We make farm sprayers in our own casting, moulding and machining shops, and growers now ask us for a machine that works above wet or steep ground.
We need a crop-spraying drone that carries 40 litres.

1. Volume: 50,000 a year. The choice of processes and suppliers is yours.
2. Works cost: at most US$4,500 each, without the battery.
3. Payload: 40 litres, 40 kg, with the amount left reported in flight.
4. Mass: 52 kg with the battery and no liquid.
5. Lift: 1,760 N in total at peak, with a structure to match. It must hover for at least 6 minutes with a full tank.
6. Battery: our existing 52 V, 30 Ah pack of 12.1 kg, which gives 650 A at peak. Its body is 300 × 112 mm and 308 mm high. It drops in from above, hangs by a head 340 mm wide, has downward contacts and latches itself.
7. Ready to fly, it stands inside a 3.5 m square.
8. For a pickup, it folds by hand without tools to 1,250 × 900 × 1,050 mm. Blades may stick out beyond that.
9. Spray: 20 litres a minute in total. The pilot must be able to change the drop size in flight, and spraying must stop without dripping.
10. One failed motor must not bring it down out of control.
11. It is hosed down daily and meets pesticide and fertiliser. Electrics to IP56.
12. A mechanic must be able to change a blade or a motor at the field's edge with hand keys.
13. It follows the ground and sees obstacles ahead and behind, also at dusk.

---

The mass decides most of this, so I start there. The brief allows 52 kg with the battery. My tally of the pieces comes to 58.0 kg, so I size everything for 98 kg at take-off, or 961 N. The peak lift of 1,760 N is then 1.83 times the weight.

**Where the rotors go**

Four large single rotors would hover on the least power, but one dead motor drops a corner. Eight rotors on eight arms survive that, at the price of eight hinges, locks and tubes. I choose four arms with two opposed rotors on each. If one rotor stops, its partner gives about 220 N, half of the pair's 440 N. The opposite corner comes down to 220 N as well, and the other two rise to 260 N, which still makes 960 N. Yaw control in that state needs flight tests.

The rotors are 1,372 mm across. Their four discs cover 5.91 m², so ideal hover power is 961^1.5 / √(2 × 1.225 × 5.91) = 7.8 kW. If 62% of the battery's power becomes lift, that takes 12.6 kW, or 243 A, and 30 Ah lasts 7.4 minutes. With 1,100 mm rotors it would last 5.9 minutes and miss the target.

Each motor takes about 1.6 kW in hover. Speed goes with the root of thrust, so it turns at about 1,660 rpm and needs about 8 N m. A direct-drive outrunner of 48 rpm per volt gives 12 N m at 60 A and 15 N m at 77 A. Eight at peak draw 616 A, inside the pack's 650 A. A gearbox would allow a smaller motor, but it adds wear and seals in the spray.

**Arms that fold past each other**

Two extruded rails and two cross tubes make the frame. The rails climb 12° toward the tail, which puts the rear hinges 133 mm above the front ones (640 × sin 12°), and the front arms fold under the rear ones.

At peak an arm carries 440 N, 642 mm beyond its root fitting: 282 N m. A 50 mm tube with a 2 mm wall has a section modulus of 3,480 mm³, so it sees 81 MPa. Aluminium would bear that, but carbon saves about 1.1 kg over four arms, and I am already over on mass.

At the hinge the same lift acts 760 mm from the pivot. The fork's lugs are 71 mm apart between their middles, so each takes 440 × 760 / 71 = 4.7 kN. The pivot is a 10 mm shoulder bolt in bronze bushes, and its nut tightens on the shoulder, so the fork stays free. A screwed collar could lock the arm, but it can be left half tight. I use a lever whose hook passes over centre and draws the root onto a stop screw. A washer under that screw sets the lever to 90 N at the hand. A nylon catch keeps it shut, and a magnetic switch reports an open arm.

Brackets and roots are die-cast A380, drafted and ribbed, with only the fork, socket and holes machined. Four M6 screws at each corner pass through bracket and rail into the cross tube. Turned spacers inside the rail keep them from crushing it.

**Motors and blades**

Two identical extruded halves clamp the tube, and each carries a motor. One section serves all eight positions, which helps the cost. The die-cast motor base holds a fixed hollow steel spindle, and the bell turns on two 6805 bearings 36 mm apart. Four M6 screws from the mount's side release a complete motor.

One drone needs 16 blades, so the line needs 800,000 a year. Laid-up carbon blades would take too much of US$4,500, so I mould them in PA6-CF30, a nylon with short carbon fibres. A 0.22 kg blade with its centre at 0.33 m pulls 4.0 kN at 2,250 rpm. A post held at both ends, in the bell and in a clamp plate, takes that pull. Two M5 screws free both blades; on six of the rotors a cap on the spindle is unscrewed first.

Flutter is the weak point. I estimate that in the cheaper PA6-GF30 it would start near 2,150 rpm once the nylon has taken up moisture, below the motor's 2,250 rpm. That would hold the lift to about 1,760 × (2,150 / 2,250)² = 1,610 N. The carbon-filled grade should reach about 2,600 rpm. It costs more, but a speed limit would miss the lift. A spin test with damp blades still has to prove it.

**Forty litres, and drops of a chosen size**

The tank is blown in HDPE and hangs between the rails on three load cells, which weigh what is left. The liquid sits 64 mm ahead of the rotors' centre and the pack 214 mm behind it: 2,560 against 2,590 kg mm. The tank's mould opens fore and aft. A thread on the slanted outlet could not leave it, so a moulded stub is spin-welded on.

Pressure nozzles tie drop size to flow. Spinning discs separate the two, so a lance with an 84 mm disc hangs under each rear pair. At 14,000 rpm the rim moves at 62 m/s. Bringing 10 litres a minute to that speed takes 0.167 kg/s × 0.042 m × 62 m/s = 0.43 N m. The atomizer's motor is rated at 0.1 N m, which holds only about 3,250 rpm at that flow, so fine drops at full flow need a stronger one. The hose and cable run down through the lower motor's spindle: 10 mm and 4 mm side by side, in an adapter bored to 14.5 mm. Two magnet-driven pumps have no shaft seal to leak. At 10 litres a minute each, the liquid passes the atomizer's 6 mm bore at 5.9 m/s.

Over a metre of hose stays full beyond each solenoid valve and would drip. So each atomizer's inlet has a spring-loaded check valve, which opens at 0.2 bar and takes that much of the pump's pressure. The liquid above it stands at most 0.4 m high and presses with 0.04 bar. The disc spins on for two seconds, to throw off the last millilitre or so below the valve.

**Power and wet electronics**

The pack plugs into a socket at the tail and squeezes a foam gasket round the contacts, which the daily hosing would otherwise reach. A cap, not in the model yet, is to cover the socket for washing without the pack. A power board feeds each arm through a 160 A connector, against 154 A at peak. The arms have no fuses of their own, because one blown fuse would stop two rotors; the pack's fuse guards them. A shorted controller could then stop all eight, so each controller needs its own fuse, sized to carry 77 A and proved to blow before the pack's fuse or electronic protection cuts off. Front leads run inside the rails. Every arm harness has 75 mm of slack for the fold.

Sealing the large nose and tail housings would be dear and would trap water. They only shed rain and drain, while the boards inside are potted and the bought units are sealed. Radars at the nose and under the rear crossbar, a stereo pair facing ahead and two lamps watch the way; a second stereo pair looks up.

**Building and mending it**

The frame comes first, then the legs, nose and tail. Arms are bonded, pinned and hinged on, then get their mounts and controllers. Motors are run on the bench before they are fitted. Blades, lances, the leak-tested tank and the battery follow. In the field a thumb nut releases a lance, which stays tied to its hose and cable, and a motor's leads unplug at its controller. Before a lower rear motor comes off, its lance is opened with a key, and the hose and cable are freed inside. The cable's plug is 13 mm across its corners, so it passes the adapter's 14.5 mm bore and the spindle, ahead of the hose's end.

**Against the brief**

- Volume: every made piece has a repeatable tooled or machined process; line rate to be tested.
- Cost: not costed, so US$4,500 is not shown; pieces and assembly hours have to be priced before release. Moulded blades, common motors and the shared mount section serve it.
- 40 litres: met; the top mark is 111 mm below the filler's mouth. Weighing accuracy is to be tested.
- Mass: missed, 58.0 kg against 52. I know no cheap way to lose 6 kg; will you accept 58.0 kg?
- Lift: to be tested. 1,760 N takes 2,250 rpm, and damp blades should flutter only from about 2,600 rpm, which is 16% higher.
- Structure: to be tested. The tube's 81 MPa does not prove the cast hinges; their stress and fatigue at 4.7 kN a lug have to be worked out first.
- Hover: 7.4 minutes by calculation, but that empties the pack. Six minutes take 24.3 Ah, 81% of it; whether it gives that at 243 A is to be tested.
- Battery: met; the guides stand 302 mm apart for the 300 mm body, the 340 mm head rests 19 mm on each, and socket and latch edges suit the pack.
- Standing size: met, 3.08 × 2.82 m in the 3.5 m square.
- Folded size: met, about 1.1 × 0.8 × 0.92 m without blades, against 1.25 × 0.9 × 1.05 m. The rear blades point past the nose and the lower front ones stand out to the side.
- Spray rate: to be tested. Drop size: open at full flow until stronger atomizer motors, with fuses, plugs and leads to suit, are chosen. Stopping without drips: to be tested too; the check valves hold back 0.2 bar, five times what the liquid above them presses with.
- One motor out: missed as long as a shorted controller can stop all eight. The controllers' fuses have to be chosen and proved against the pack's protection. Flight on seven motors is to be tested.
- IP56 and chemicals: missed at the arms' power connectors, which are not sealed types. Sealed 160 A connectors are bulkier, and the power board and the room behind the tail door have to be laid out for them. The rest is to be tested, the socket's gasket and cap too.
- Field repair: met with hand keys for the blades and all eight motors. The two lower rear motors take longer, because their lances have to be opened first.
- Sensing: fitted, range to be tested.

The model that follows does not yet have the controllers' fuses, the arms' sealed connectors, the stronger atomizer motors or the socket's cap. All four hold up its release for sale. The fuses, the hinges' stress and fatigue sums and the blades' spin test also hold up its first flight.

design.py (build123d, millimetres) builds the pieces and their assembly, and ends with product, the parts list, where each made piece names the folder of its shop programs. Part 1 of 4:

FILE: design.py
"""Coaxial 40 litre crop spraying drone: four folding arms, eight 54 inch rotors, two rotary atomizers."""
from collections import defaultdict
from math import atan2, cos, pi, radians, sin, tan

from build123d import *


ADD, CUT, KEEP, ASIDE = Mode.ADD, Mode.SUBTRACT, Mode.INTERSECT, Mode.PRIVATE
XY, YZ, XZ, ZX = Plane.XY, Plane.YZ, Plane.XZ, Plane.ZX
BOTH = (1, -1)

# Frame. Its own axes: x across, y along the rails, z square to them.
FRAME_SLOPE = 12
FRAME = Pos(0, 22, 593) * Rot(FRAME_SLOPE, 0, 0)
RAIL_W, RAIL_H, RAIL_L, RAIL_WALL = 25, 60, 720, 1.6
CROSS_L, CROSS_W, CROSS_H, CROSS_Y = 350, 72, 40, 320
RAIL_X, RAIL_TOP, CROSS_FACE = (CROSS_L + RAIL_W) / 2, RAIL_H / 2, CROSS_Y + CROSS_W / 2
CORNER_SCREWS = [(i * 30, j * 14) for i in BOTH for j in BOTH]
TOP_SCREWS = [(i * 26, j * 30) for j in BOTH for i in BOTH]
MODULE_X, MODULE_EARS, TRUNK_X = (-82, 0, 82), [(-35, 14), (35, -14)], 140
CELL_Y, CELL_H, CELL_SCREW, FRONT_CELL_Y, LEAD_HOLE = 120, 18, 26, -249, 100
SHOE_T, SHOE_PLAY, SHOE_SCREW, SPACER_D, RIVET_NUT_D, TRUNK_HOLE = 4, 1.5, 10, 10, 6, 25
VALVE_Y, VALVE_SCREW, HOOD_TAB_Y, TAIL_TAB_Y = 112, 22, -193, 283

# Arm hinges. An arm's axes: x along the tube from the rail's face, y toward the pivot, z along the pivot.
SWEEP, HINGE_LEAN, HINGE_CANT, FOLD = 32, 7, 5, 119
HINGE_TURN = FRAME_SLOPE + HINGE_LEAN
PIVOT, LEVER_PIN, CATCH_PIN, ROOT_FACE = (8, 36), (37, -43), (63, -44.5), 42
ROOT_H, SHIM_T, LUG_T, EAR_H, LEVER_EAR, LEVER_OPEN = 61.6, 1, 7.2, 22, 20.5, 30
STOP_AT, STOP_SEAT = (-24.5, -8.5), ROOT_FACE - 6  # the stop screw is tight on a washer, picked so that the lever takes 90 N
PIVOT_D, PIVOT_BUSH, PLATE_T, RIB_SEAT, WASHER_T = 10, 12, 6, 7.5, 1.6
FORK, SENSOR_AT, MAGNET_AT = 32, (-8, 23), (19, 23)  # half the fork's gap
TUBE_D, TUBE_WALL, TUBE_FROM, TUBE_PAST = 50, 2, 48, 36
ARM_L = {"front": 768, "rear": 738}
CLIP_Y, CLIP_W, CLIP_FOOT, CLIP_TUBE, CLIP_SCREWS = 190, 26, 5, (70.2, -6.1), (52, 78)

# Motor pods. A motor's z starts at the mount's face.
POD_ROLL, MOUNT_H, MOUNT_L, MOUNT_W, MOUNT_FLANGE, MOUNT_TABLE = 7, 50, 60, 57, 10, 6
CLAMP_SCREW, COVER_SCREW_Z = (20, 34), 37
MOTOR_SCREWS, MOUNT_KEY, KEY_SEAT, PILOT_D, PILOT_H, PILOT_DEEP = [(i * 14, j * 46) for i in BOTH for j in BOTH], -22, 33, 29, 2, 2.5
STATOR_D, STATOR_H, STATOR_BORE, STATOR_Z = 100, 33, 70, 19
STATOR_SLOTS, MAGNET_POLES = 36, 42  # narrow poles, whose flux the thin rotor ring can carry
BELL_D, RING_BORE, RING_Z, BELL_Z, FAN_D, FAN_TOP, FAN_SCREW = 112, 108, 17, 61, 138, 69, 47
BASE_D, BASE_T, BASE_VENT = 108, 4, 44
BASE_CONE_R, BASE_CONE_TOP, BASE_DRAIN_D, BASE_DRAIN_H, BASE_DRAINS = 26, 8, 7, 7, [(i * (MOUNT_L + 1) / 2, 0) for i in BOTH]
SPINDLE_D, SPINDLE_BORE, SPINDLE_L, SPINDLE_THREAD, SPINDLE_PITCH = 25, 18, 104, 24, 1.5
LANCE_FLATS, SLOT_DEEP, LEAD_IN = 18, 2.5, 0.5
BEARING_D, BEARING_W, BEARING_Z = 37, 7, (24, 60)  # 6805
POD_SKIN = [(58, -65), (78, -22), (80, 36), (58, 65)]
ESC_X, ESC_L, ESC_H, ESC_SEAT, ESC_DEEP, ESC_BOARD_Z = -134, 140, 66, 28, 13, 3
ESC_SCREWS = [(i * 62, j * 27) for i in BOTH for j in BOTH]
ESC_KEY, ESC_FIN_TOP = -36, 22.5
ESC_SUPPLY, ESC_HOLE, ESC_MOTOR, CAN_X, CAN_D, CAN_L = -5, 24, 60, (-45, -32, -19, 8), 12.5, 35
ESC_POLES, ESC_PHASES, ESC_PIN_D = [(ESC_SUPPLY - 3, i * 5) for i in BOTH], [(ESC_MOTOR, i * 7.8) for i in (1, 0, -1)], 3.4

# Blades: radius, chord ahead of and behind the pivot line, thickness.
ROTOR_D, BLADE_PIVOT, POST_D, PAD_Z, BLADE_ROOT_T, BLADE_ROOT_D = 1372, 40, 14, 70, 14, 34
PTFE_T, RUBBER_T, RUBBER_SQUEEZE, CLAMP_T, POST_TIP = 0.5, 1.5, 0.25, 5, 9.97
STACK = BLADE_ROOT_T + 4 * PTFE_T + 2 * (RUBBER_T - RUBBER_SQUEEZE)
PITCH = {"upper": 13 * 25.4, "lower": 15 * 25.4}
BLADE_ROWS = [(72, 16, 16, 11), (95, 18, 20, 8.2), (120, 23, 29, 6.2), (150, 30, 44, 6), (185, 36, 57, 5.9), (220, 38, 62, 5.8), (250, 38, 62, 5.8),
              (290, 37, 61, 5.7), (350, 35, 57, 5.7), (430, 31, 52, 5.7), (510, 27, 46, 5.7), (580, 23, 41, 5.7), (640, 18, 37, 5.6), (ROTOR_D / 2, 11, 34, 5)]
# Share of the chord and of the thickness. The thick nose makes the blade stiff in twist about its centre of lift and keeps its mass at 35% of the chord:
# in damp PA6-CF30 flutter should begin at 2600 rpm, and the motor reaches 2250
BLADE_SECTION = [(0, 0), (0.04, 0.7), (0.12, 0.98), (0.25, 1), (0.38, 0.92), (0.52, 0.36), (0.72, 0.02), (1, 0)]
ROTOR_POSE = {"front left": ((212, 2), (-75, -8)), "front right": ((-37, -16), (112, -2)), "rear left": ((68, -6), (61, 8)), "rear right": ((-15, 8), (-48, 16))}

# Lances, in a pod's axes: height, offset along the arm, radius.
SPINDLE_END, NOZZLE_X, NOZZLE_Z, LANCE_WALL = -MOUNT_H - SPINDLE_L, -88, -400, 2
LANCE_ROWS = [(-190, 0, 12.5), (-216, 0, 13.5), (-234, -9, 21), (-320, -76, 27), (-338, NOZZLE_X, 28), (NOZZLE_Z - 3, NOZZLE_X, 28)]
LANCE_SCREWS, LANCE_LUG = [(-195, 0, 16), (-208, 0, 16.5), (-380, NOZZLE_X, 31.5)], 4.5

# Landing gear. The hoop's corners lie in its own plane.
HOOP_D, HOOP_WALL, HOOP_BEND, SPLAY, LEG_DEEP, LEG_SOCKET, LEG_SCREW = 28, 1.5, 56, 4.5, 18, 80, 62
HOOP = Pos(229, 0, 18.6) * Rot(0, -SPLAY, 0)
HOOP_CORNERS = [(-335, 128), (-295, 0), (-192, 0), (-77, 88), (253, 88), (362, 0), (506, 0)]
LEG_LEAN = {"front": -8, "rear": 17.5}
LEG_BOLTS, FOOT_Y, BAR_D, BAR_Z, BAR_GAP, TEE_SKEW = (32, 52), (-235, 404), 18, 252, 18, 4.35
TEE_SCREWS = [(-27, 19), (-29.5, -15)]

# Tank, in the aircraft's axes. Each facet is its outward normal and a point; the -x side is the mirror.
TANK_WALL, TANK_SEAM, SUMP_SEAM, TANK_NOSE, TANK_TAIL, TANK_BACK, CHANNEL_Y = 2.6, -20, 20, -262, 160, 84, 60
SHOULDER = (FRAME * Pos(0, -31.9, RAIL_TOP + CELL_H + SHOE_T)).position
SUMP = Pos(0, 15, 292) * Rot(-120, 0, 0)
SUMP_FACE, OUTLET_L, PUMP_AXIS, PORT_L, UNION_D, SPIGOT_D, SEAL_GAP = 15, 46, 85, 42, 38, 32, 2.4
BOSS_L, GAUGE_SEAL = 28, 1.6
TANK_TOP = [((0, -0.03, 1), (0, TANK_SEAM, 788)), ((0, 0.06, 1), (0, TANK_SEAM, 788)), ((0, -0.34, 1), (0, -74, 786)), ((0, -1, 0.85), (0, TANK_NOSE, 684)),
            ((0, -1, 0), (0, TANK_NOSE, 0)), ((0.63, -0.78, 0), (80, TANK_NOSE, 0)), ((0.63, -0.78, 0.8), (80, TANK_NOSE, 680)),
            ((1, -0.025, 0), (214, TANK_SEAM, 0)), ((1, 0.025, 0), (214, TANK_SEAM, 0)), ((1, -0.04, 0.6), (214, TANK_SEAM, 738)), ((1, 0.04, 0.6), (214, TANK_SEAM, 738)),
            ((0, 1, 0), (0, TANK_TAIL, 0)), ((0, 1, 1), (0, TANK_TAIL, 752)), ((0, -0.02, -1), SHOULDER), ((0, tan(radians(FRAME_SLOPE)), -1), SHOULDER)]
TANK_WELL = [((1, -0.025, 0), (171, SUMP_SEAM, 0)), ((1, 0.025, 0), (171, SUMP_SEAM, 0)), ((1, -0.025, -0.08), (171, SUMP_SEAM, 540)), ((1, 0.025, -0.08), (171, SUMP_SEAM, 540)),
             ((0, -1, 0), (0, -235, 0)), ((0.63, -0.78, 0), (85, -235, 0)), ((0, -0.29, -1), (0, 15, 279)), ((0.6, -0.45, -0.75), (158, -120, 356)),
             ((0, 1, 0), (0, TANK_BACK, 0)), (SUMP.z_axis.direction, (SUMP * Pos(0, 0, SUMP_FACE)).position), ((0, 0, 1), (0, 0, 675))]
TANK_GRIP = [((0, -0.03, -1), (0, TANK_TAIL, 762)), ((1, -0.05, -0.9), (36, TANK_TAIL, 762)), ((0, -0.4, -1), (0, -10, 788)), ((0, 1, 0), (0, 220, 0)), ((0, 0, 1), (0, 0, 820))]
TANK_CHANNEL = [((0, -1, 0), (0, CHANNEL_Y, 0)), ((1, -0.8, 0), (54, CHANNEL_Y, 0)), ((0, -1, 0.6), (0, CHANNEL_Y, 560)), ((0, 1, 0), (0, 130, 0)), ((0, 0, -1), (0, 0, 300))]
NECK_AT, NECK_D, NECK_TOP = (138, TANK_SEAM), 112, 822
RIDGES = {NECK_D: (5, 2.2, 0.4, 17, 2), UNION_D: (3, 1.3, 0.15, 10, 2)}  # moulded threads: pitch, height, play, start under the mouth, turns
GROOVES = {NECK_D: (1.6, -20, -6.5, 1), UNION_D: (1, -12, -4, 0)}  # in their caps: root width, rim, both ends of the run-out
RIDGE_FLANK, RIDGE_START, RUN_OUT = 20, 45, 0.8
METER_Z, METER_EAR, ADAPTER_AT, ADAPTER_EAR, GAUGE_Z = 455, 40, (118, 600), 30, 372
PUMP_X, VOLUTE_L, SADDLE_X, SADDLE_SCREWS, PUMP_LUG = 34, 52, 116, (-56, -74), 38
VOLUTE_SCREWS = [(i * 24, j * 24) for i in BOTH for j in BOTH]

# Nose and tail, in the frame's axes.
SKIN, NOSE_SEAM, NOSE_EDGE, TAIL_END, TAIL_W = 2.5, -460, (170, -CROSS_FACE, RAIL_TOP), 440, 336
CHEEK, FLANK, BELLY = ((0.3, -1, -0.03), (62, -511, 70)), ((1, -0.14, -0.08), NOSE_EDGE), ((0, -0.03, -1), (0, -CROSS_FACE, -80))
NOSE = [((0, -0.08, 1), (0, -470, 97)), ((0.17, -0.05, 1), (70, -400, 103)), ((1, -0.14, 0.16), NOSE_EDGE), FLANK, ((0, -1, -0.1), (0, -511, 70)),
        ((0, -1, 0.8), (0, -511, 72)), CHEEK, BELLY, ((0, 1, 0), (0, -150, 0)), ((1, 0, 0.4), (189, 0, RAIL_TOP))]
WINGS = [((1, 0, 0.55), (198, 0, RAIL_TOP)), ((1, -0.3, 0.5), (198, -315, RAIL_TOP)), ((0, 0, 1), (0, 0, 84)), ((0, 0, -1), (0, 0, 0)), ((0, 1, 0), (0, -160, 0)), ((0, -1, 0), (0, -475, 0))]
CHIN = [((0, 0.9, 1), (0, -500, -42)), ((1, 0.9, 1), (55, -500, -42)), ((0, -1, 0), (0, -540, 0)), ((0, 0, -1), (0, 0, -120))]
COLLAR_Y, UPPER_EYE, LOWER_EYE, LAMP_AT, NOSE_BOLT = -363, (66, -438, 111), (109, -54, 497), (110, 58), (155, 74)
COLLAR_TOP, COLLAR_HOLE = 121, 121
COVER_HINGE, BARREL_HOLE = (110, -454, -82.5), 16.5
CARRIER_AT, CARRIER_EARS = (0, -410, -66), [(i * 133, j * 30) for i in BOTH for j in BOTH]
GIMBAL_Y, GIMBAL_SCREW, AERIAL_AT, BOOT_AT, BOOT_TAB = -432, 16, (107, -385), 388, 44
RADAR_Y, RADAR_Z, RADAR_D, RADAR_H, RADAR_SCREWS = -357, 603, 114, 174, [(20, -18), (-20, -18)]
RTK_AT, BACK_RADAR_DROP, ROOF_SCREW = (158, 324, 50), 28, (80, 30)
TAIL_SECTION = [(TAIL_W / 2, 32, 8), (150, 50, 8), (-150, 50, 8), (-TAIL_W / 2, 32, 8), (-TAIL_W / 2, -62, 8), (-128, -100, 8), (128, -100, 8), (TAIL_W / 2, -62, 8)]
TAIL_ROOF = [((0, 0, 1), (0, 0, RTK_AT[2])), ((1, 0, 0.25), (198, 0, RAIL_TOP)), ((0, -1, 0.1), (0, 289, RAIL_TOP)), ((0, 1, 0), (0, 400, 0)), ((0, 0, -1), (0, 0, 0))]
DOOR_SCREWS = [(i * x, z) for i in BOTH for x, z in ((135, 37), (113, -87))]
BOARD_T, POWER_TRAY_Y, POWER_BOARD_Z, POWER_EAR_D = 2, 368, -52, 6.6
POWER_SOCKETS, POWER_POLE, POLE_D, BATTERY_LEAD, LEAD_D = [(x, 0) for x in (-60, -20, 20, 60)], 8.4, 4.8, (34, 46), 11
POWER_EARS = [(i * x, y) for i in BOTH for x, y in ((128, -14), (56, 56))]
POWER_OUTLINE = [(-136, -24, 6), (136, -24, 6), (136, -6, 6), (104, 28, 6), (64, 28, 12), (64, 66, 8), (-64, 66, 8), (-64, 28, 12), (-104, 28, 6), (-136, -6, 6)]
BATTERY_Y, BATTERY_Z, BATTERY_SIZE, GUIDE_TOP, GUIDE_SCREWS = 228, 407, (300, 112, 308), 690, [(i * 24, -70) for i in BOTH]


# Features

def outline(corners, inset=0.0, z=0.0):
    """A sketch through corners (x, y) or (x, y, radius), moved inward by inset."""
    points = [Vector(c[0], c[1], z) for c in corners]
    hand = 1 if sum(a.cross(b).Z for a, b in zip(points, points[1:] + points[:1])) > 0 else -1
    runs = []
    for k, corner in enumerate(corners):
        come, go = (points[k] - points[k - 1]).normalized(), (points[(k + 1) % len(points)] - points[k]).normalized()
        tip = points[k] + Vector(0, 0, hand).cross(come + go) * (inset / (1 + come.dot(go)))
        if len(corner) == 2:
            runs.append([tip])
            continue
        turn = atan2(come.cross(go).Z, come.dot(go))
        r, half = max(corner[2] - inset * (1 if turn * hand > 0 else -1), 0.3), abs(turn) / 2
        runs.append([tip - come * r * tan(half), tip + (go - come).normalized() * r * (1 / cos(half) - 1), tip + go * r * tan(half)])
    edges = []
    for run, following in zip(runs, runs[1:] + runs[:1]):
        edges += [Edge.make_three_point_arc(*run)] if len(run) == 3 else []
        edges += [Edge.make_line(run[-1], following[0])] if (following[0] - run[-1]).length > 1e-6 else []
    return Face(Wire(edges))


def rect(w, h, r=0, at=(0, 0)):
    return [(at[0] + i * w / 2, at[1] + j * h / 2, r)[:3 if r else 2] for i, j in ((1, 1), (-1, 1), (-1, -1), (1, -1))]


def ring_of(count, radius, start=0):
    return [turned((radius, 0), start + 360 * k / count) for k in range(count)]


def turned(corner, angle):
    c, s = cos(radians(angle)), sin(radians(angle))
    return (corner[0] * c - corner[1] * s, corner[0] * s + corner[1] * c, *corner[2:])


def both_sides(half):
    return half + [(-c[0], *c[1:]) for c in reversed(half)]


def pad(corners, z0, z1, draft=0, on=XY, mode=ADD, inset=0.0):
    """A sketch drawn from z0 to z1; it has its size at z0 and narrows by the draft."""
    start = on * outline(corners, inset, z0)
    if not draft:
        return extrude(start, z1 - z0, dir=on.z_dir, mode=mode)
    return loft([start, on * outline(corners, inset + abs(z1 - z0) * tan(radians(draft)), z1)], ruled=True, mode=mode)


def spun(profile, on=XY, mode=ADD, inset=0.0):
    """A profile of (radius, z) revolved about the plane's normal."""
    return revolve(on * (XZ * outline(profile, inset)), Axis(on.origin, on.z_dir), mode=mode)


def pattern(feature, places, mode=ADD):
    features = [feature.solid().moved(place) for place in places]
    if features and mode != ASIDE:
        add(features, mode=mode)
    return features


def rod(d, z0, z1, at=((0, 0),), draft=0, on=XY, mode=ADD):
    """Round bosses or holes, d across at z0."""
    far = d / 2 - abs(z1 - z0) * tan(radians(draft))
    return pattern(spun([(0, z0), (d / 2, z0), (far, z1), (0, z1)], mode=ASIDE), [on.location * Pos(*spot[:2]) for spot in at], mode)


def faceted(facets, radius, inset=0.0):
    """The body inside the facets and their mirror images, with all edges rounded."""
    body = Solid.make_box(3000, 3000, 3000, Plane((-1500, -1500, -1500)))
    for normal, point in facets:
        n, p = Vector(normal).normalized(), Vector(point)
        for i in BOTH if abs(n.X) > 1e-9 else (1,):
            way = Vector(i * n.X, n.Y, n.Z)
            body = body.split(Plane(Vector(i * p.X, p.Y, p.Z) - way * radius, z_dir=way), Keep.BOTTOM)
    return body.solid().offset_3d([], radius - inset, kind=Kind.ARC)


def on_facet(facet, start, way, x_dir):
    """The place where a line meets a facet, with z pointing out of it."""
    n, start, way, x_dir = Vector(facet[0]).normalized(), Vector(start), Vector(way), Vector(x_dir)
    return Plane(start + way * ((Vector(facet[1]) - start).dot(n) / way.dot(n)), x_dir - n * x_dir.dot(n), n).location


def across(place, side=-1, flip=1):
    """The same place on the other side of the aircraft; with flip -1 its z is turned over, so that x and y are mirrored."""
    mirrored = lambda v: Vector(-v.X, v.Y, v.Z)
    return place if side > 0 else Plane(mirrored(place.position), mirrored(place.x_axis.direction), mirrored(place.z_axis.direction) * flip).location


TAP_PITCH = {3: 0.5, 4: 0.7, 5: 0.8, 6: 1.0, SPINDLE_THREAD: SPINDLE_PITCH}


def holes(d, depth, spots, z, on=XY, way=-1, tap=0, reamed=False, flat=False, sunk=0):
    """Drilled holes that start at height z of the plane; tap is the depth of their thread, sunk the width of their countersink."""
    return [dict(at=on.from_local_coords((*spot[:2], z)), along=on.z_dir * way, d=d, depth=depth, tap=tap, reamed=reamed, flat=flat, sunk=sunk) for spot in spots]


def drill(listed):
    cutters = []
    for h in listed:
        r = (h["d"] - TAP_PITCH[h["d"]] if h["tap"] else h["d"]) / 2
        thread = [(h["d"] / 2, h["tap"]), (r, h["tap"])] if h["tap"] else []
        mouth = [(h["sunk"] / 2 + 1, -1), (r, h["sunk"] / 2 - r)] if h["sunk"] else [(h["d"] / 2, -1)]
        cutters.append(spun([(0, -1), *mouth, *thread, (r, h["depth"]), (0, h["depth"] + 0.6 * r * (not h["flat"]))], Plane(h["at"], z_dir=h["along"]), ASIDE))
    add(cutters, mode=CUT)


def grip_ribs(count, radius, size, z0, z1):
    pattern(pad(rect(*size, at=(radius, 0)), z0, z1, 1, mode=ASIDE), [Rot(0, 0, 360 * (k + 0.5) / count) for k in range(count)])


def cap_bore(d):
    return d / 2 + sum(RIDGES[d][1:3])


def helix(section, pitch, turns, z):
    """A section (r, z) about height z, wound upward."""
    path = Edge.make_helix(pitch, turns * pitch, section[0][0], (0, 0, z))
    return Rot(0, 0, RIDGE_START) * Solid.sweep(XZ * outline([(r, z + dz) for r, dz in section]), path, is_frenet=True)


def ridge(d, mouth=Pos()):
    """A moulded thread on a neck d across, which ends at the mouth."""
    pitch, high, _, start, turns = RIDGES[d]
    crest, foot = pitch / 8, pitch / 8 + (high + 0.45) * tan(radians(RIDGE_FLANK))
    add(mouth * helix([(d / 2 - 0.45, -foot), (d / 2 + high, -crest), (d / 2 + high, crest), (d / 2 - 0.45, foot)], pitch, turns, -start))


def groove(d):
    (pitch, high, play, start, turns), (root, _, *run_out) = RIDGES[d], GROOVES[d]
    r, flank = cap_bore(d), tan(radians(RIDGE_FLANK))
    wide, lift = root / 2 + (high + 0.8) * flank, root / 2 - pitch / 8 + play * flank - 0.1
    for k in range(-1, turns + 1):
        add(helix([(r - high - 0.8, -wide), (r, -root / 2), (r, root / 2), (r - high - 0.8, wide)], pitch, 1, k * pitch - start + lift), mode=CUT)
    rod(2 * r + RUN_OUT, *run_out, mode=CUT)


# Places that several pieces share

def seat(end):
    """The middle of a hinge's seat on the +x rail, turned to the hinge's lean."""
    return FRAME * Rot(180 * (end == "rear"), 0, 0) * Pos(RAIL_X + RAIL_W / 2, -CROSS_Y, 0) * Rot(-HINGE_TURN, 0, 0)


def leg_top(end):
    """Where the +x leg meets the rail's underside; z runs up the leg."""
    leg = HOOP * Pos(0, *HOOP_CORNERS[0 if end == "front" else -1]) * Rot(LEG_LEAN[end], 0, 0)
    under = Plane(FRAME * Pos(0, 0, -RAIL_TOP))
    return leg * Pos(0, 0, (under.origin - leg.position).dot(under.z_dir) / leg.z_axis.direction.dot(under.z_dir))


def leg_place(end, side):
    return across(leg_top(end), side) * Rot(0, 0, 90 - 90 * side)


def leg_bolts(end):
    y = (FRAME.inverse() * leg_top(end)).position.Y
    return [round(y + (d if end == "front" else -d)) for d in LEG_BOLTS]


def tee(end):
    """The +x tee clamp: y up the leg, the crossbar toward -x."""
    top = leg_top(end)
    up = top.z_axis.direction
    normal = Vector(1, 0, 0).cross(up)
    return Plane(top.position - up * ((top.position.Z - BAR_Z) / up.Z), up.cross(normal), normal).location


GUIDE = Pos(CROSS_L / 2, BATTERY_Y, GUIDE_TOP) * YZ.location
RAIL_FACE = Plane(Rot(0, -HINGE_CANT, 0) * Rot(HINGE_TURN, 0, 0) * YZ.location)  # as the hinge bracket sees it
NOSE_BOOT = on_facet(FLANK, (0, -BOOT_AT, -2), (1, 0, 0), (0, -1, 0))
TAIL_BOOT = on_facet(((1, -tan(radians(1)), 0), (TAIL_W / 2, TAIL_END, 0)), (0, BOOT_AT, -2), (1, 0, 0), (0, 1, 0))
LAMP = on_facet(CHEEK, (LAMP_AT[0], 0, LAMP_AT[1]), (0, 1, 0), (1, 0, 0))
GIMBAL = on_facet(BELLY, (0, GIMBAL_Y, 0), (0, 0, 1), (1, 0, 0))
AERIALS = [on_facet(BELLY, (i * AERIAL_AT[0], AERIAL_AT[1], 0), (0, 0, 1), (1, 0, 0)) for i in BOTH]
FRONT_CELL = on_facet(TANK_TOP[-2], (0, FRONT_CELL_Y, 0), (0, 0, 1), (1, 0, 0)) * Rot(180, 0, 0) * Pos(0, 0, -CELL_H - SHOE_T)
SIDE_CELLS = [FRAME * Pos(i * RAIL_X, CELL_Y, RAIL_TOP) for i in BOTH]


def side_view(place):
    return (place.position.Y, place.position.Z)


# Frame

RAIL_SECTION = rect(RAIL_W, RAIL_H, 2), [both_sides([(5, -22, 1), (5, RAIL_WALL - RAIL_TOP, 1), (RAIL_W / 2 - RAIL_WALL, RAIL_WALL - RAIL_TOP, 1),
                                                      (RAIL_W / 2 - RAIL_WALL, RAIL_TOP - RAIL_WALL, 1), (4.5, RAIL_TOP - RAIL_WALL, 1), (4.5, 23, 1)])]
HOSE_HOLE, RAIL_SCREWS = 240, [(i * CROSS_Y + y, z) for i in BOTH for y, z in CORNER_SCREWS]
RAIL_HOLES = [
    *holes(TRUNK_HOLE, RAIL_W + 1, [(i * CROSS_Y, 0) for i in BOTH], RAIL_W / 2, YZ),
    *holes(SPACER_D + 0.1, RAIL_WALL + 1, RAIL_SCREWS, RAIL_W / 2, YZ), *holes(6.6, RAIL_WALL + 1, RAIL_SCREWS, -RAIL_W / 2, YZ, 1),
    *holes(RIVET_NUT_D, RAIL_W + 1, [side_view(FRAME.inverse() * seat(end) * Pos(0, CLIP_Y, z)) for end in ARM_L for z in CLIP_SCREWS], RAIL_W / 2, YZ),
    *holes(RIVET_NUT_D, RAIL_W + 1, [side_view(FRAME.inverse() * GUIDE * Pos(*spot)) for spot in GUIDE_SCREWS], RAIL_W / 2, YZ),
    *holes(25, RAIL_W + 1, [(HOSE_HOLE, 0)], RAIL_W / 2, YZ),
    *holes(14, RAIL_W + 1, [(LEAD_HOLE, 0)], RAIL_W / 2, YZ),
    *holes(4, 13, [(0, y) for y in (HOOD_TAB_Y, TAIL_TAB_Y, CELL_Y - CELL_SCREW, CELL_Y + CELL_SCREW)], RAIL_TOP, tap=11),
    *holes(4, 13, [(0, VALVE_Y + i * VALVE_SCREW) for i in BOTH], -RAIL_TOP, way=1, tap=11),
    *holes(5, 13, [(0, y) for end in ARM_L for y in leg_bolts(end)], -RAIL_TOP, way=1, tap=11)]


def profile(section, length, on, listed):
    """A length of extrusion, drilled."""
    with BuildPart() as bar:
        pad(section[0], -length / 2, length / 2, on=on)
        for void in section[1]:
            pad(void, -length, length, on=on, mode=CUT)
        drill(listed)
    return bar.part


def make_side_rail():
    return profile(RAIL_SECTION, RAIL_L, XZ, RAIL_HOLES)


RAIL_SPACER = (SPACER_D, 6.4, 0, RAIL_W - RAIL_WALL)


def make_rail_spacer():
    """It passes one wall of the rail and clamps the other, however wide the rail comes out"""
    return sleeve(*RAIL_SPACER)


CROSS_SECTION = rect(CROSS_W, CROSS_H, 2), [both_sides([(24.5, -18, 1), (24.5, -8.5, 4), (34, -8.5, 1), (34, 8.5, 1), (24.5, 8.5, 4), (24.5, 18, 1)])]
FACE_SCREWS = [(x + dx, z) for x in MODULE_X for dx, z in MODULE_EARS]
CROSS_HOLES = [
    *(h for i in BOTH for h in holes(6, 22, CORNER_SCREWS, i * CROSS_L / 2, YZ, -i, 19.5)),
    *holes(4, 15, FACE_SCREWS, CROSS_W / 2, XZ, tap=13),
    *holes(TRUNK_HOLE, 14, [(i * TRUNK_X, 0) for i in BOTH], CROSS_W / 2, XZ),
    *holes(5, 15, TOP_SCREWS, CROSS_H / 2, tap=13),
    *holes(4, 15, [(i * ROOF_SCREW[0], -ROOF_SCREW[1]) for i in BOTH], CROSS_H / 2, tap=13)]


def make_cross_tube():
    return profile(CROSS_SECTION, CROSS_L, YZ, CROSS_HOLES)


def on_cross_tube(y, z):
    return side_view(FRAME * Pos(0, y - CROSS_Y, CROSS_H / 2 + z))


def on_shelf(y, z):
    return side_view(FRONT_CELL * Pos(0, y, z))


# The bridge carries the nose radar and the front load cell
BRIDGE_L = 90
BRIDGE_SECTION = ([on_cross_tube(-35, 0), on_cross_tube(36, 0), on_cross_tube(36, 4), (*on_cross_tube(20, 4), 1), (*on_shelf(-34, -7), 2), on_shelf(10, -7), on_shelf(10, 0),
                   (*on_shelf(-39, 0), 2), (-298, RADAR_Z, 2), (-388, RADAR_Z), (-388, RADAR_Z - 4), (-335, RADAR_Z - 4, 2), (*on_cross_tube(-18, 4), 1), on_cross_tube(-35, 4)],
                  [[(*on_cross_tube(-14, 4), 1), (*on_cross_tube(16, 4), 1), (-286, RADAR_Z - 4, 2), (-330.5, RADAR_Z - 4, 1)]])
BRIDGE_HOLES = [*holes(5.5, 5, TOP_SCREWS, CROSS_H / 2, Plane(FRAME * Pos(0, -CROSS_Y)), 1),
                *holes(9.5, 55, TOP_SCREWS, CROSS_H / 2 + 74, Plane(FRAME * Pos(0, -CROSS_Y))),
                *holes(5.5, 5, [(x, RADAR_Y + y) for x, y in RADAR_SCREWS], RADAR_Z),
                *holes(4, 11, [(i * CELL_SCREW, 0) for i in BOTH], 0, Plane(FRONT_CELL), tap=9)]


def make_radar_bridge():
    return profile(BRIDGE_SECTION, BRIDGE_L, YZ, BRIDGE_HOLES)


# Shoes on the load cells spread the tank's weight, and their lips keep it from sliding along the rails

def shoe_section(cell, tank_end, heel):
    way, along = -heel / abs(heel), cell.y_axis.direction
    lip = lambda z, out: ((tank_end + way * (SHOE_PLAY + out) - (cell * Pos(0, 0, CELL_H + z)).position.Y) / along.Y, z)
    return [(heel, 0), (*lip(0, 4), 2), (*lip(22, 4), 1), (*lip(22, 1.5), 0.5), lip(17, 0), (*lip(SHOE_T, 0), 4), (heel, SHOE_T, 1)], []


SHOE_L = {"front": 80, "side": 29}
SHOE_SECTION = {"front": shoe_section(FRONT_CELL, TANK_NOSE, 8), "side": shoe_section(SIDE_CELLS[0], TANK_TAIL, -16)}
SHOE_SCREWS = {"front": [(i * SHOE_SCREW, 0) for i in BOTH], "side": [(0, i * SHOE_SCREW) for i in BOTH]}
SHOE_HOLES = {kind: holes(4.5, SHOE_T + 1, spots, SHOE_T, sunk=9.4) for kind, spots in SHOE_SCREWS.items()}


def make_front_tank_shoe():
    return profile(SHOE_SECTION["front"], SHOE_L["front"], YZ, SHOE_HOLES["front"])


def make_side_tank_shoe():
    return profile(SHOE_SECTION["side"], SHOE_L["side"], YZ, SHOE_HOLES["side"])


def make_battery_guide():
    width, height, deep = 76, 220, 24
    with BuildPart() as guide:
        pad(rect(width, height, 5, (0, -height / 2)), 0, -deep, 1)
        cells = [Pos(24.3 * column, -17 - 31 * row) for row in range(7) for column in (-1, 0, 1) if not (row in (1, 2) and column)]
        pattern(pad(rect(22, 28.5, 2), 0, SKIN - deep, 1, mode=ASIDE), cells, CUT)
        for x, _ in GUIDE_SCREWS:
            pad(rect(22, 59.5, 2, (24.3 * x / abs(x), -63.5)), -deep, -3, 1, mode=CUT, inset=0.3)
        rod(4.6, 1, -4, GUIDE_SCREWS, mode=CUT)
    return guide.part


CLIP_HOLES = holes(4.5, CLIP_FOOT + 1, [(y, 0) for y in CLIP_SCREWS], 0, YZ, 1)


def make_arm_clip(raw=False):
    """Its long jaw springs 5 mm over the tube, and holds the folded arm with 100 N."""
    x, y = CLIP_TUBE
    with BuildPart() as clip:
        for z in (CLIP_W / 2, -CLIP_W / 2):
            pad([(0, 24), (x - 27, y - 2), (x - 26, y + 2), (CLIP_FOOT, 25.6, 1), (CLIP_FOOT, 40, 0.5), (x - 18, y + 20), (x - 15, y + 23), (CLIP_FOOT, 43, 1), (CLIP_FOOT, 86), (0, 86)], 0, z, 0.8)
            rod(61.2, 0, z, [CLIP_TUBE], 1)
        for z in (CLIP_W, -CLIP_W):
            rod(51.2, 0, z, [CLIP_TUBE], -1, mode=CUT)
            pad([(2, -19.7), (18.5, -19.7), (40, -32), (40, 40), (9, 25.3), (2, 25.3)], 0, z, -1, Plane(Pos(x, y) * Rot(0, 0, -HINGE_CANT)), CUT)
        if not raw:
            drill(CLIP_HOLES)
    return clip.part


# Hinges

BRACKET_PIVOT, BRACKET_PIN = turned(PIVOT, -SWEEP), turned(LEVER_PIN, -SWEEP)
HINGE_GROMMET = 7.4
PLATE_W, PLATE_EDGE, RIBS_W, RIB_SLOT = 103, 58, 48, 47.8
RIB_SCREWS, PLATE_SCREWS = CORNER_SCREWS[:2], CORNER_SCREWS[2:]
LUG = [(-6, -64), (22, -63, 6), (63, -3, 6), (38, 37, 12), (16, PLATE_EDGE + 0.2, 3), (-6, PLATE_EDGE + 0.8)]
LUG_TAPER = [(y, j * z) for j in BOTH for y, z in [(-70, 41), (32, 41), (PLATE_EDGE + 2, 35)][::j]]
FORK_FLOOR, BOLT_SEAT, BOLT_SPOT = 15, FORK + LUG_T - 0.2, 18
SHIM = [(16, -49, 2), (28, -51, 3), (60, -3, 5), (37, 34, 10), (16, 38, 2)]
BRACKET_POCKETS = [rect(3.5, 21.4, 1.5, (19.5, -19.6)), rect(6.5, 18.4, 1, (33.7, -21.1)), rect(12, 8, 1.5, (22, 11.5)), rect(8, 23, 1.5, (37, 19.2)),
                   rect(5.5, 24, 2, (RIB_SLOT, -18.3)), rect(5.5, 30, 2, (RIB_SLOT, 15))]
RIB_CORES = [(y, 34.5) for y in (-41.4, 14.5, 31.5, 41)] + [(y, -34.5) for y in (-41.4, 13.5, 27, 40)] + [(21.5, 0), (23, 35.6), (53, 32), (53, -32), (-41, -9.3)]
BRACKET_HOLES = [*holes(PIVOT_BUSH, 83, [BRACKET_PIVOT], 40, reamed=True), *(h for i in BOTH for h in holes(8, 11, [BRACKET_PIN], i * 40, way=-i)),
                 *holes(5.97, 55, [BRACKET_PIN], 40, reamed=True), *holes(5, 12, [STOP_AT], STOP_SEAT, Plane(Rot(0, 0, -SWEEP) * YZ.location), tap=10.5)]
SEAT_HOLES = [*holes(6.6, RIB_SEAT + 1, CORNER_SCREWS, 0, RAIL_FACE, 1), *holes(8.1, 12, [SENSOR_AT], -3, YZ, 1)]


def hinge_bracket(side, raw):
    with BuildPart() as bracket:
        pad(rect(PLATE_W, 2 * FORK + 8, at=(PLATE_EDGE - PLATE_W / 2, 0)), -6, 30, 1, YZ)
        pad(rect(300, 300), PLATE_T, 60, on=RAIL_FACE, mode=CUT)
        # Deep ribs join the lugs behind the pivot, and lead their pull of 4.7 kN to the screws
        for size, at in (((RIBS_W, 2 * FORK + 6), (PLATE_EDGE - 0.2 - RIBS_W / 2, 0)), ((7.5, 26), (-41.4, 22)), ((9.5, 23), (-40.4, -23.5))):
            pad(rect(*size, at=at), -6, FORK_FLOOR - 0.2, 1, YZ)
        rod(12.6, RIB_SEAT, 20, RIB_SCREWS, -6.5, RAIL_FACE, CUT)
        rod(32.4, HINGE_GROMMET, 20, draft=-3, on=YZ, mode=CUT)
        for pocket in BRACKET_POCKETS:
            pad(pocket, PLATE_T + 0.5, FORK_FLOOR, -2, YZ, CUT)
        # Rib for the stop screw, which the lever draws the arm's root against
        rib = pad([(-45, STOP_AT[1] - 4.9), (-30, STOP_AT[1] - 4.9, 2), (-30, STOP_AT[1] + 4.9, 2), (-40, STOP_AT[1] + 4.9), (-40, 9.5), (-45, 9.5)], -6, 30, 1, YZ, ASIDE)
        add(rib - pad([turned(c, -SWEEP) for c in rect(60, 200, at=(STOP_SEAT + 30, 0))], -50, 50, mode=ASIDE))
        # Lugs and the lever's ear
        for i in BOTH:
            add(pad(LUG, 0, i * 50, mode=ASIDE) & pad(rect(200, LUG_T + 2.4, at=(0, i * (FORK + LUG_T / 2 - 0.4))), -6, 70, 1, YZ, ASIDE))
        x, y = BRACKET_PIN
        ear = pad([(-6, y - 7.4), (x + 7, y - 7, 7), (x + 7, -43), (-6, -43)], -20, 20, mode=ASIDE)
        add(ear & pad(rect(200, LEVER_EAR + 0.5), -6, 30, 1, YZ, ASIDE))
        pad(LUG_TAPER, -6, 70, 1, YZ, KEEP)  # the lugs thin toward the outer rib, which clears the leg bracket
        rod(4.6, -4, 10.5, RIB_CORES, 2.5, YZ, CUT)  # cores where ribs and lugs meet
        pad(rect(30, 5.6, at=(-60.6, 0)), 3.5, 30, -2, YZ, CUT)
        pad(rect(300, 300), 0, -30, on=RAIL_FACE, mode=CUT)
        rod(26, -6, 20, draft=-2, on=YZ, mode=CUT)
        if not raw:
            for i in BOTH:
                pad(rect(200, 16, at=(0, i * (FORK - 8))), FORK_FLOOR, 80, on=YZ, mode=CUT)
                rod(BOLT_SPOT, i * BOLT_SEAT, i * 50, [BRACKET_PIVOT], mode=CUT)
            drill(BRACKET_HOLES + SEAT_HOLES)
        if side < 0:
            mirror(bracket.part, XY, mode=Mode.REPLACE)
    return bracket.part


def make_hinge_bracket_left(raw=False):
    return hinge_bracket(1, raw)


def make_hinge_bracket_right(raw=False):
    return hinge_bracket(-1, raw)


def make_hinge_shim():
    with BuildPart() as shim:
        pad(SHIM, 0, SHIM_T)
        rod(PIVOT_D + 0.2, -1, 2, [BRACKET_PIVOT], mode=CUT)
    return shim.part


BOLT_L, BOLT_SHANK, BOLT_HEAD, BOLT_THREAD, BOLT_GRIP, BOLT_NECK = 92, PIVOT_D - 0.04, 5.3, 12.5, 2 * BOLT_SEAT + 0.05, 7.2


def make_pivot_bolt():
    """A shoulder bolt: its plain shank fills both lugs, and the nut is tight on the shoulder, not on the fork"""
    with BuildPart() as bolt:
        spun([(0, 0), (BOLT_SHANK / 2, 0), (BOLT_SHANK / 2, -BOLT_GRIP), (BOLT_NECK / 2, -BOLT_GRIP), (BOLT_NECK / 2, BOLT_THREAD - BOLT_L), (4, BOLT_THREAD - BOLT_L), (4, -BOLT_L), (0, -BOLT_L)])
        pad(ring_of(6, 6.5 / cos(pi / 6)), 0, BOLT_HEAD)
    return bolt.part


ROOT_L, ROOT_FLANGE, ROOT_PIN_X, SOCKET_LEAD = 126, 51.5, 88, 0.6
CATCH = Pos(75, -35) * Rot(0, 0, -106.8)  # on the outer flank of the root's ear
ROOT_HOLES = [*holes(PIVOT_D, ROOT_H + 3, [PIVOT], ROOT_H / 2, reamed=True), *holes(5.97, 66, [CATCH_PIN], 32, reamed=True),
              *(h for i in BOTH for h in holes(3.97, 9, [(ROOT_PIN_X, 0)], i * 29, way=-i, reamed=True)), *holes(3, 7.5, [(0, 0)], 0, Plane(CATCH * ZX.location), tap=6.5)]
ROOT_CORE = [(0, 40), (21.6, 40), (22, TUBE_FROM), (23.3, TUBE_FROM), (24.7, ROOT_L + 1), (0, ROOT_L + 1)]
ROOT_CORNERS = [(-25, j * 25) for j in BOTH]
GUSSET_END, GUSSET_CORE = 74, (47, 25)
GUSSET_PLAN = [(50, 22), (ROOT_FLANGE, 22), (ROOT_FLANGE, 25.5, 2), (GUSSET_END, 23.5), (GUSSET_END, 28.5), (ROOT_FLANGE, 30.2, 1.5), (ROOT_FLANGE, 33), (50, 33)]
GUSSET_SIDE = both_sides([(32, 49), (32, 53), (14, GUSSET_END)])
ROOT_POCKETS = [rect(5, 44, 1.5, (46.5, 0))] + [[(15, j * 27.5, 1), (41, j * 27.5, 1), (28, j * 4, 1)] for j in BOTH] + [[(x, z, 1), (x, -z, 1), (tip, 0, 1)] for x, z, tip in ((42, 22, 30), (15.5, 19, 26))]


def make_arm_root(raw=False):
    """The tube is bonded and pinned in its socket."""
    with BuildPart() as root:
        for i in BOTH:
            pad([(-1.5, 26.5, 9), (ROOT_FACE, 24, 2), (ROOT_FACE, -30.6, 2), (ROOT_FLANGE, -30.6, 2), (ROOT_FLANGE, 33.5, 2), (16, 45.5, 10), (-1.5, 45.5, 9)], 0, i * ROOT_H / 2, 0.7)
            pad([(48, -28), (56, -51.5, 5), (70, -51.5, 5), (78, -25)], 0, i * EAR_H / 2, 1.5)
        spun([(0, 50), (30.5, 50), (30, 74), (28.5, 76), (28.5, 100), (27.5, 102), (27.5, ROOT_L), (0, ROOT_L)], YZ)
        # Two gussets, cored at their feet, lead the arm's moment from the socket into the knuckle
        for i in BOTH:
            add(pad(GUSSET_PLAN, 0, i * ROOT_H / 2, 0.7, mode=ASIDE) & pad(GUSSET_SIDE, 0, 40, on=ZX, mode=ASIDE))
            rod(4.6, i * 32, i * 18, [GUSSET_CORE], 3, mode=CUT)
        # Crossed ribs on the knuckle
        for pocket in ROOT_POCKETS:
            pad(pocket, -46, -29.5, 1.5, XZ, CUT)
        spun(ROOT_CORE, YZ, CUT)
        rod(7, 54, 47, ROOT_CORNERS, 3, YZ, CUT)
        for i in BOTH:
            rod(PIVOT_D - 0.6, i * 32, i * 2, [PIVOT], 1.5, mode=CUT)
            rod(5.2, i * 12, i * 1.5, [CATCH_PIN], 3, mode=CUT)
            pad([(51.3, -30.7, 1.2), (73.6, -30.7, 1.2), (70.5, -38.5, 2), (54.5, -38.5, 2)], i * EAR_H / 2, i * 3, 2, mode=CUT)
        if not raw:
            r = TUBE_D / 2 + 0.1
            spun([(0, TUBE_FROM), (r, TUBE_FROM), (r, ROOT_L - SOCKET_LEAD), (r + SOCKET_LEAD + 1, ROOT_L + 1), (0, ROOT_L + 1)], YZ, CUT)
            drill(ROOT_HOLES + MAGNET_HOLES)
    return root.part


MAGNET_HOLES = holes(6.1, 3.4, [(MAGNET_AT[0], j * MAGNET_AT[1]) for j in BOTH], ROOT_FACE, YZ, 1)
LEVER_SIDE = [(-13.3, -1.2, 1), (8, -18, 6), (42, -18, 20), (84, 2, 20), (128, 4, 10), (146, -3, 1), (146, 6, 3), (124, 17, 8), (78, 15, 10), (40, 7, 10), (-3, 7, 6)]
LEVER_ROOM = [(-20, -20), (12, -20), (12, -15), (41.3, -15, 17), (83.3, 5, 23), (128.5, 7, 13), (150, -1.5), (150, 25), (-20, 25)]
LEVER_W, LEVER_GAP, CATCH_W, CATCH_T, CATCH_ROOT, CATCH_OPEN = 31, EAR_H + 1.6, 12, 2.8, 5, 7
LEVER_HOLES = holes(6.03, LEVER_W + 3, [(0, 0)], LEVER_W / 2, reamed=True)


def make_lock_lever(raw=False):
    x, y = CATCH_PIN[0] - LEVER_PIN[0], CATCH_PIN[1] - LEVER_PIN[1]
    with BuildPart() as lever:
        pad(LEVER_SIDE, -20, 20)
        pad(rect(400, LEVER_W), 20, -20, 1, XZ, KEEP)
        add(pad(LEVER_ROOM, -20, 20, mode=ASIDE) & pad(rect(400, LEVER_GAP), -20, 20, 1, XZ, ASIDE), mode=CUT)
        # The hook: its pin lies 1.5 past the line of pull, so the load shuts it
        pad([(x + 3, y - 3, 3), (x + 3.2, 9), (x - 8, 9), (x - 2.2, y - 3, 3)], -20, 20, mode=CUT)
        # Window for the safety catch, with a lip that meets its barb square
        pad([(27.5, -18), (31, -19.4), (31, -17), (27.5, -17)], -CATCH_W / 2, CATCH_W / 2)
        pad(rect(10.6, CATCH_W + 1, 0.5, (35.4, 0)), 20, 13, 1, XZ, CUT)
        if not raw:
            drill(LEVER_HOLES)
    return lever.part


CATCH_HOLE = holes(3.4, CATCH_T + 1, [(0, 0)], CATCH_T, ZX)


def make_lock_catch(raw=False):
    """Its barb snaps 1.8 over the shut lever; a thumb pushes it outward with 15 N before the lever can lift"""
    with BuildPart() as catch:
        for i in BOTH:
            pad([(-4, 0), (CATCH_ROOT - 1, 0), (CATCH_ROOT, 0.4), (28.4, 0.4), (28.2, -1.7), (29, -1.7), (33, 1.2), (33, CATCH_T), (-4, CATCH_T)], 0, i * CATCH_W / 2, 0.6)
        if not raw:
            drill(CATCH_HOLE)
    return catch.part


LEVER_WASHER = (12, 6.1, 1.5)  # squeezed by a fifth between the lever and its ear


def make_lever_washer():
    return sleeve(*LEVER_WASHER[:2], 0, LEVER_WASHER[2])


def arm_tube(end, side):
    """Its holes for the pod are rolled against those for the root, and so set the rotors' tilt"""
    pod = Plane(arm_place(end, side).inverse() * pod_place(end, side))
    r, tip = TUBE_D / 2, ARM_L[end] + TUBE_PAST
    with BuildPart() as tube:
        spun([(r - 0.6, TUBE_FROM), (r, TUBE_FROM + 1), (r, tip - 1), (r - 0.6, tip), (r - TUBE_WALL, tip), (r - TUBE_WALL, TUBE_FROM)], YZ)
        rod(4, -30, 30, [(ROOT_PIN_X, 0)], mode=CUT)
        rod(26, -30, 30, on=pod, mode=CUT)
        rod(4.1, -30, 30, [(MOUNT_KEY, 0), (ESC_X + ESC_KEY, 0)], on=pod, mode=CUT)
        pad(rect(44, ESC_HOLE + 1, 12, (ESC_X + ESC_SUPPLY - 8, 0)), -30, 30, on=Plane(pod.location * XZ.location), mode=CUT)
    return tube.part


def make_front_arm_tube_left():
    return arm_tube("front", 1)


def make_front_arm_tube_right():
    return arm_tube("front", -1)


def make_rear_arm_tube_left():
    return arm_tube("rear", 1)


def make_rear_arm_tube_right():
    return arm_tube("rear", -1)


# Motor pods

def arc(radius, start, end):
    """An arc about the origin as one rounded corner, between the corners at its ends."""
    return [turned((radius, 0), start), turned((radius / cos(radians(end - start) / 2), 0, radius - 0.01), (start + end) / 2), turned((radius, 0), end)]


MOUNT_SECTION = ([*arc(TUBE_D / 2, 178.5, 90), *arc(TUBE_D / 2, 90, 1.5)[1:],
                  *both_sides([(40, 0.65), (40, MOUNT_FLANGE, 1), (MOUNT_W / 2, MOUNT_FLANGE, 0.5), (MOUNT_W / 2, MOUNT_H - MOUNT_TABLE, 1.5), (52, MOUNT_H - MOUNT_TABLE, 0.5), (52, MOUNT_H, 1)])],
                 [*([(i * c[0], *c[1:]) for c in [(25.5, 14, 1), (25.5, 33, 1), (19, 34, 1), (19, 45, 1), (13.5, 45, 1), (7, 28, 1), (17, 23.5, 10)]] for i in BOTH),
                  both_sides([(5.5, KEY_SEAT, 1), (10.5, 45, 1)])])

MOUNT_HOLES = [
    *holes(20, 30, [(0, 0)], MOUNT_H), *holes(6.6, MOUNT_TABLE + 1, MOTOR_SCREWS, MOUNT_H),
    *holes(9.5, MOUNT_TABLE + 2, [(i * CLAMP_SCREW[0], CLAMP_SCREW[1]) for i in BOTH], MOUNT_H),
    *holes(5.5, 10, [(i * CLAMP_SCREW[0], CLAMP_SCREW[1]) for i in BOTH], 0.65, way=1),
    *holes(5, 13, [(i * CLAMP_SCREW[0], -CLAMP_SCREW[1]) for i in BOTH], 0.65, way=1, tap=11),
    *holes(8, 6, [(MOUNT_KEY, 0)], MOUNT_H), *holes(4, 12, [(MOUNT_KEY, 0)], KEY_SEAT, tap=10),
    *(h for i in BOTH for h in holes(3, 11.5, [(0, COVER_SCREW_Z)], i * MOUNT_W / 2, XZ, -i, 10.5))]


def make_motor_mount():
    """Two of these clamp the tube between them, and each carries a motor; a screw through the tube's wall clocks it"""
    drilled = profile(MOUNT_SECTION, MOUNT_L, YZ, MOUNT_HOLES)
    with BuildPart() as mount:
        add(drilled)
        rod(PILOT_D, MOUNT_H - PILOT_DEEP, MOUNT_H + 1, mode=CUT)
    return mount.part


BASE_BORE, BASE_HOLES = SPINDLE_D - 0.04, holes(6, 17, MOTOR_SCREWS, 0, way=1, tap=15)


def base_profile(raw):
    stock, top = 0.5 * raw, STATOR_Z + STATOR_H
    bore = [(11.9, BEARING_Z[0] + stock), (11.3, 3)] if raw else [(BASE_BORE / 2, BEARING_Z[0]), (BASE_BORE / 2, 3)]
    nose = [(STATOR_BORE / 2 + 0.3, top)] if raw else [(STATOR_BORE / 2, top - 2 * LEAD_IN), (STATOR_BORE / 2 - LEAD_IN, top)]
    return [(15.5, 0), (BASE_D / 2, 0), (BASE_D / 2 - 0.3, 13), (51.5, 13), (51, BASE_T), (37.3, BASE_T), (37, STATOR_Z + stock), (STATOR_BORE / 2 + 2 * stock, STATOR_Z + stock),
            *nose, (33, top), (31.8, BASE_T, 0.8), (BASE_CONE_R, BASE_T), (15.8, BASE_CONE_TOP, 4), (14.3, BEARING_Z[0] + stock), *bore, (15.3, 3, 0.8)]


def base_drains(mode):
    """They empty the well round the bearings, past both ends of the mount's table"""
    return rod(BASE_DRAIN_D, -1, BASE_DRAIN_H, BASE_DRAINS, 3.5, mode=mode)


def make_motor_base(raw=False):
    """Screwed on from the mount's side, so that a motor comes off whole. A cone leads the rotor's tilting moment from the hub into the floor"""
    with BuildPart() as base:
        spun(base_profile(raw))
        pad(rect(2, 16, at=(BASE_D / 2 - 0.9, 0)), 0, 3, 1)  # gate land
        rod(11.5, -1, BASE_T + 1, ring_of(8, BASE_VENT), -3, mode=CUT)
        base_drains(CUT)
        rod(11, BASE_T - 1, 12.5, MOTOR_SCREWS, 2)
        rod(4.4, 13, -1, MOTOR_SCREWS, 2, mode=CUT)
        if not raw:
            drill(BASE_HOLES)
    return base.part


THREAD_END = 69.8
SPINDLE = [(SPINDLE_THREAD / 2 - 1, SPINDLE_L), (SPINDLE_THREAD / 2, SPINDLE_L - 1), (SPINDLE_THREAD / 2, THREAD_END), (11, THREAD_END), (11, THREAD_END - 3), (SPINDLE_THREAD / 2, THREAD_END - 3),
           (SPINDLE_D / 2, THREAD_END - 3.5), (SPINDLE_D / 2, 3), (PILOT_D / 2 - 0.05, 3), (PILOT_D / 2 - 0.05, -PILOT_H)]


def make_motor_spindle():
    """Fixed and hollow, so that the lance and its hose pass through the lower rotor. Its flange centres the motor, and the slot in its end clocks the lance"""
    with BuildPart() as spindle:
        spun([(SPINDLE_BORE / 2, SPINDLE_L), *SPINDLE, (SPINDLE_BORE / 2, -PILOT_H)])
        pad(rect(40, LANCE_FLATS + 0.1), SPINDLE_L - SLOT_DEEP, SPINDLE_L + 1, mode=CUT)
    return spindle.part


def sleeve(outside, inside, z0, z1):
    with BuildPart() as ring:
        spun([(inside / 2, z0), (outside / 2, z0), (outside / 2, z1), (inside / 2, z1)])
    return ring.part


def make_stator():
    """The wound 100 x 33 stack"""
    with BuildPart() as stator:
        top = STATOR_Z + STATOR_H
        spun([(STATOR_BORE / 2 + 0.02, STATOR_Z), (38.5, STATOR_Z), (39.5, STATOR_Z - 4), (47, STATOR_Z - 4), (48, STATOR_Z), (STATOR_D / 2, STATOR_Z),
              (STATOR_D / 2, top), (48, top), (47, top + 4), (39.5, top + 4), (38.5, top), (STATOR_BORE / 2 + 0.02, top)])
        with Locations((0, 0, STATOR_Z + STATOR_H / 2)), PolarLocations(46, STATOR_SLOTS, 180 / STATOR_SLOTS):
            Box(11, 1.6, STATOR_H + 10, mode=CUT)
    return stator.part


def make_ring_nut():
    with BuildPart() as nut:
        spun([(SPINDLE_THREAD / 2, 0), (14.3, 0), (16, 1.5), (16, 8), (SPINDLE_THREAD / 2, 8)])
        with Locations((0, 0, 8)), PolarLocations(16, 4):
            Box(4, 4, 8, mode=CUT)
    return nut.part


BEARING_SPACER = (28, SPINDLE_D + 0.1, BEARING_Z[0] + BEARING_W, BEARING_Z[1])


def make_bearing_spacer():
    """The ring nut clamps both inner rings through it, and not through the balls"""
    return sleeve(*BEARING_SPACER)


def make_rotor_ring():
    return sleeve(BELL_D, RING_BORE, RING_Z, BELL_Z)


def make_magnet_ring():
    outer, inner, top = RING_BORE / 2 - 0.05, STATOR_D / 2 + 0.6, STATOR_Z + STATOR_H
    with BuildPart() as ring:
        spun([(inner, STATOR_Z), (outer, STATOR_Z), (outer, top - LEAD_IN), (outer - LEAD_IN, top), (inner, top)])
    return ring.part


POSTS, FAN_SCREWS, HUB_TOP, BELL_TOP = [(i * BLADE_PIVOT, 0) for i in BOTH], [(0, i * FAN_SCREW) for i in BOTH], 82, BELL_Z + 3
BELL_SEAT, BELL_SPIGOT = BEARING_D - 0.02, RING_BORE - 0.1  # N7 seats for sealed 6805 bearings of C3 play
BELL_VENTS = [turned((37, 0), i * a) for i in BOTH for a in (57, 123)]
POST_FOOT, POST_TOP, POST_THREAD = BELL_Z - 2, PAD_Z + STACK + CLAMP_T - 0.5, 16
BELL_HOLES = [*holes(POST_D - 0.03, 14, POSTS, PAD_Z, reamed=True), *holes(3, 9.5, FAN_SCREWS, BELL_TOP, tap=8.5)]
# Each seat from its mouth to its shoulder; the upper bearing drops freely to its seat
LOWER_SEAT = [(BELL_SEAT / 2 + LEAD_IN, BEARING_Z[0]), (BELL_SEAT / 2, BEARING_Z[0] + LEAD_IN), (BELL_SEAT / 2, BEARING_Z[0] + BEARING_W), (17, BEARING_Z[0] + BEARING_W)]
UPPER_SEAT = [(19, HUB_TOP), (19, BEARING_Z[1] + BEARING_W + 1), (BELL_SEAT / 2, BEARING_Z[1] + BEARING_W), (BELL_SEAT / 2, BEARING_Z[1]), (17, BEARING_Z[1])]
BELL_RIM = [(BELL_SPIGOT / 2 - LEAD_IN, BELL_Z - 4), (BELL_SPIGOT / 2, BELL_Z - 4 + LEAD_IN), (BELL_SPIGOT / 2, BELL_Z), (BELL_D / 2, BELL_Z), (BELL_D / 2, BELL_TOP)]


def make_rotor_bell(raw=False):
    low, high = BEARING_Z[0] - 0.5 * raw, BEARING_Z[1]
    bore = [(17.6, HUB_TOP), (16.4, high), (15.6, low)] if raw else UPPER_SEAT + LOWER_SEAT[::-1]
    rim = [(BELL_SPIGOT / 2 + 0.4, BELL_Z - 4), (BELL_SPIGOT / 2 + 0.5, BELL_Z), (BELL_D / 2 + 0.4, BELL_Z), (BELL_D / 2 + 0.3, BELL_TOP)] if raw else BELL_RIM
    with BuildPart() as bell:
        spun([(21.2, low), (22.2, BELL_Z, 1.5), (51, BELL_Z), (51.3, BELL_Z - 4), *rim, (22.3, BELL_TOP), (21.8, HUB_TOP), *bore])
        rod(BLADE_ROOT_D - 3, PAD_Z, BELL_Z + 1, POSTS, -1.5)
        rod(21, BELL_Z + 1, POST_FOOT, POSTS, 5)
        for x, _ in POSTS:
            pad(rect(8, 16, at=(x * 0.6, 0)), PAD_Z - 1, BELL_Z + 1, -3)
        rod(POST_D - 0.8, PAD_Z + 1, POST_FOOT - 1, POSTS, 2, mode=CUT)
        rod(9, BELL_Z + 1, BELL_Z - 3.5, FAN_SCREWS, 3)
        rod(22, BELL_Z - 1, BELL_TOP + 1, BELL_VENTS, mode=CUT)
        if raw:
            pad(rect(16, 3, at=(0, BELL_D / 2 - 1)), BELL_Z, BELL_TOP - 0.2, 1)  # gate land
        else:
            drill(BELL_HOLES)
    return bell.part


POST = [(POST_TIP / 2 - LEAD_IN, POST_TOP), (POST_TIP / 2, POST_TOP - LEAD_IN), (POST_TIP / 2, PAD_Z + STACK), (POST_D / 2 - 0.3, PAD_Z + STACK), (POST_D / 2, PAD_Z + STACK - 1),
        (POST_D / 2, POST_FOOT), (8, POST_FOOT), (8, POST_FOOT - 1.5)]
POST_HOLE = holes(5, POST_THREAD + 3, [(0, 0)], POST_TOP, tap=POST_THREAD)


def make_blade_post():
    """Pressed into the bell up to its head; its tip fits the clamp closely, so that both ends bear the blade's pull of 4.0 kN at full speed"""
    with BuildPart() as post:
        spun([(0, POST_TOP), *POST, (0, POST[-1][1])])
        drill(POST_HOLE)
    return post.part


FAN_WINDOW = [(0, 25, 24), (57.5, 16, 18), (57.5, -16, 18), (0, -25, 24), (-57.5, -16, 18), (-57.5, 16, 18)]


def make_fan_disc():
    r = FAN_D / 2
    with BuildPart() as fan:
        spun([(0, FAN_TOP), (52, FAN_TOP), (r, FAN_TOP - 1.5), (r, FAN_TOP - 3.5), (52, FAN_TOP - 2), (0, FAN_TOP - 2)])
        grip_ribs(20, 63, (10, 1.5), FAN_TOP - 2, FAN_TOP - 9)
        rod(8, FAN_TOP - 1, BELL_TOP, FAN_SCREWS, 1)
        pad(FAN_WINDOW, FAN_TOP - 3.4, FAN_TOP + 1, mode=CUT)
        rod(3.4, BELL_Z, FAN_TOP + 1, FAN_SCREWS, mode=CUT)
    return fan.part
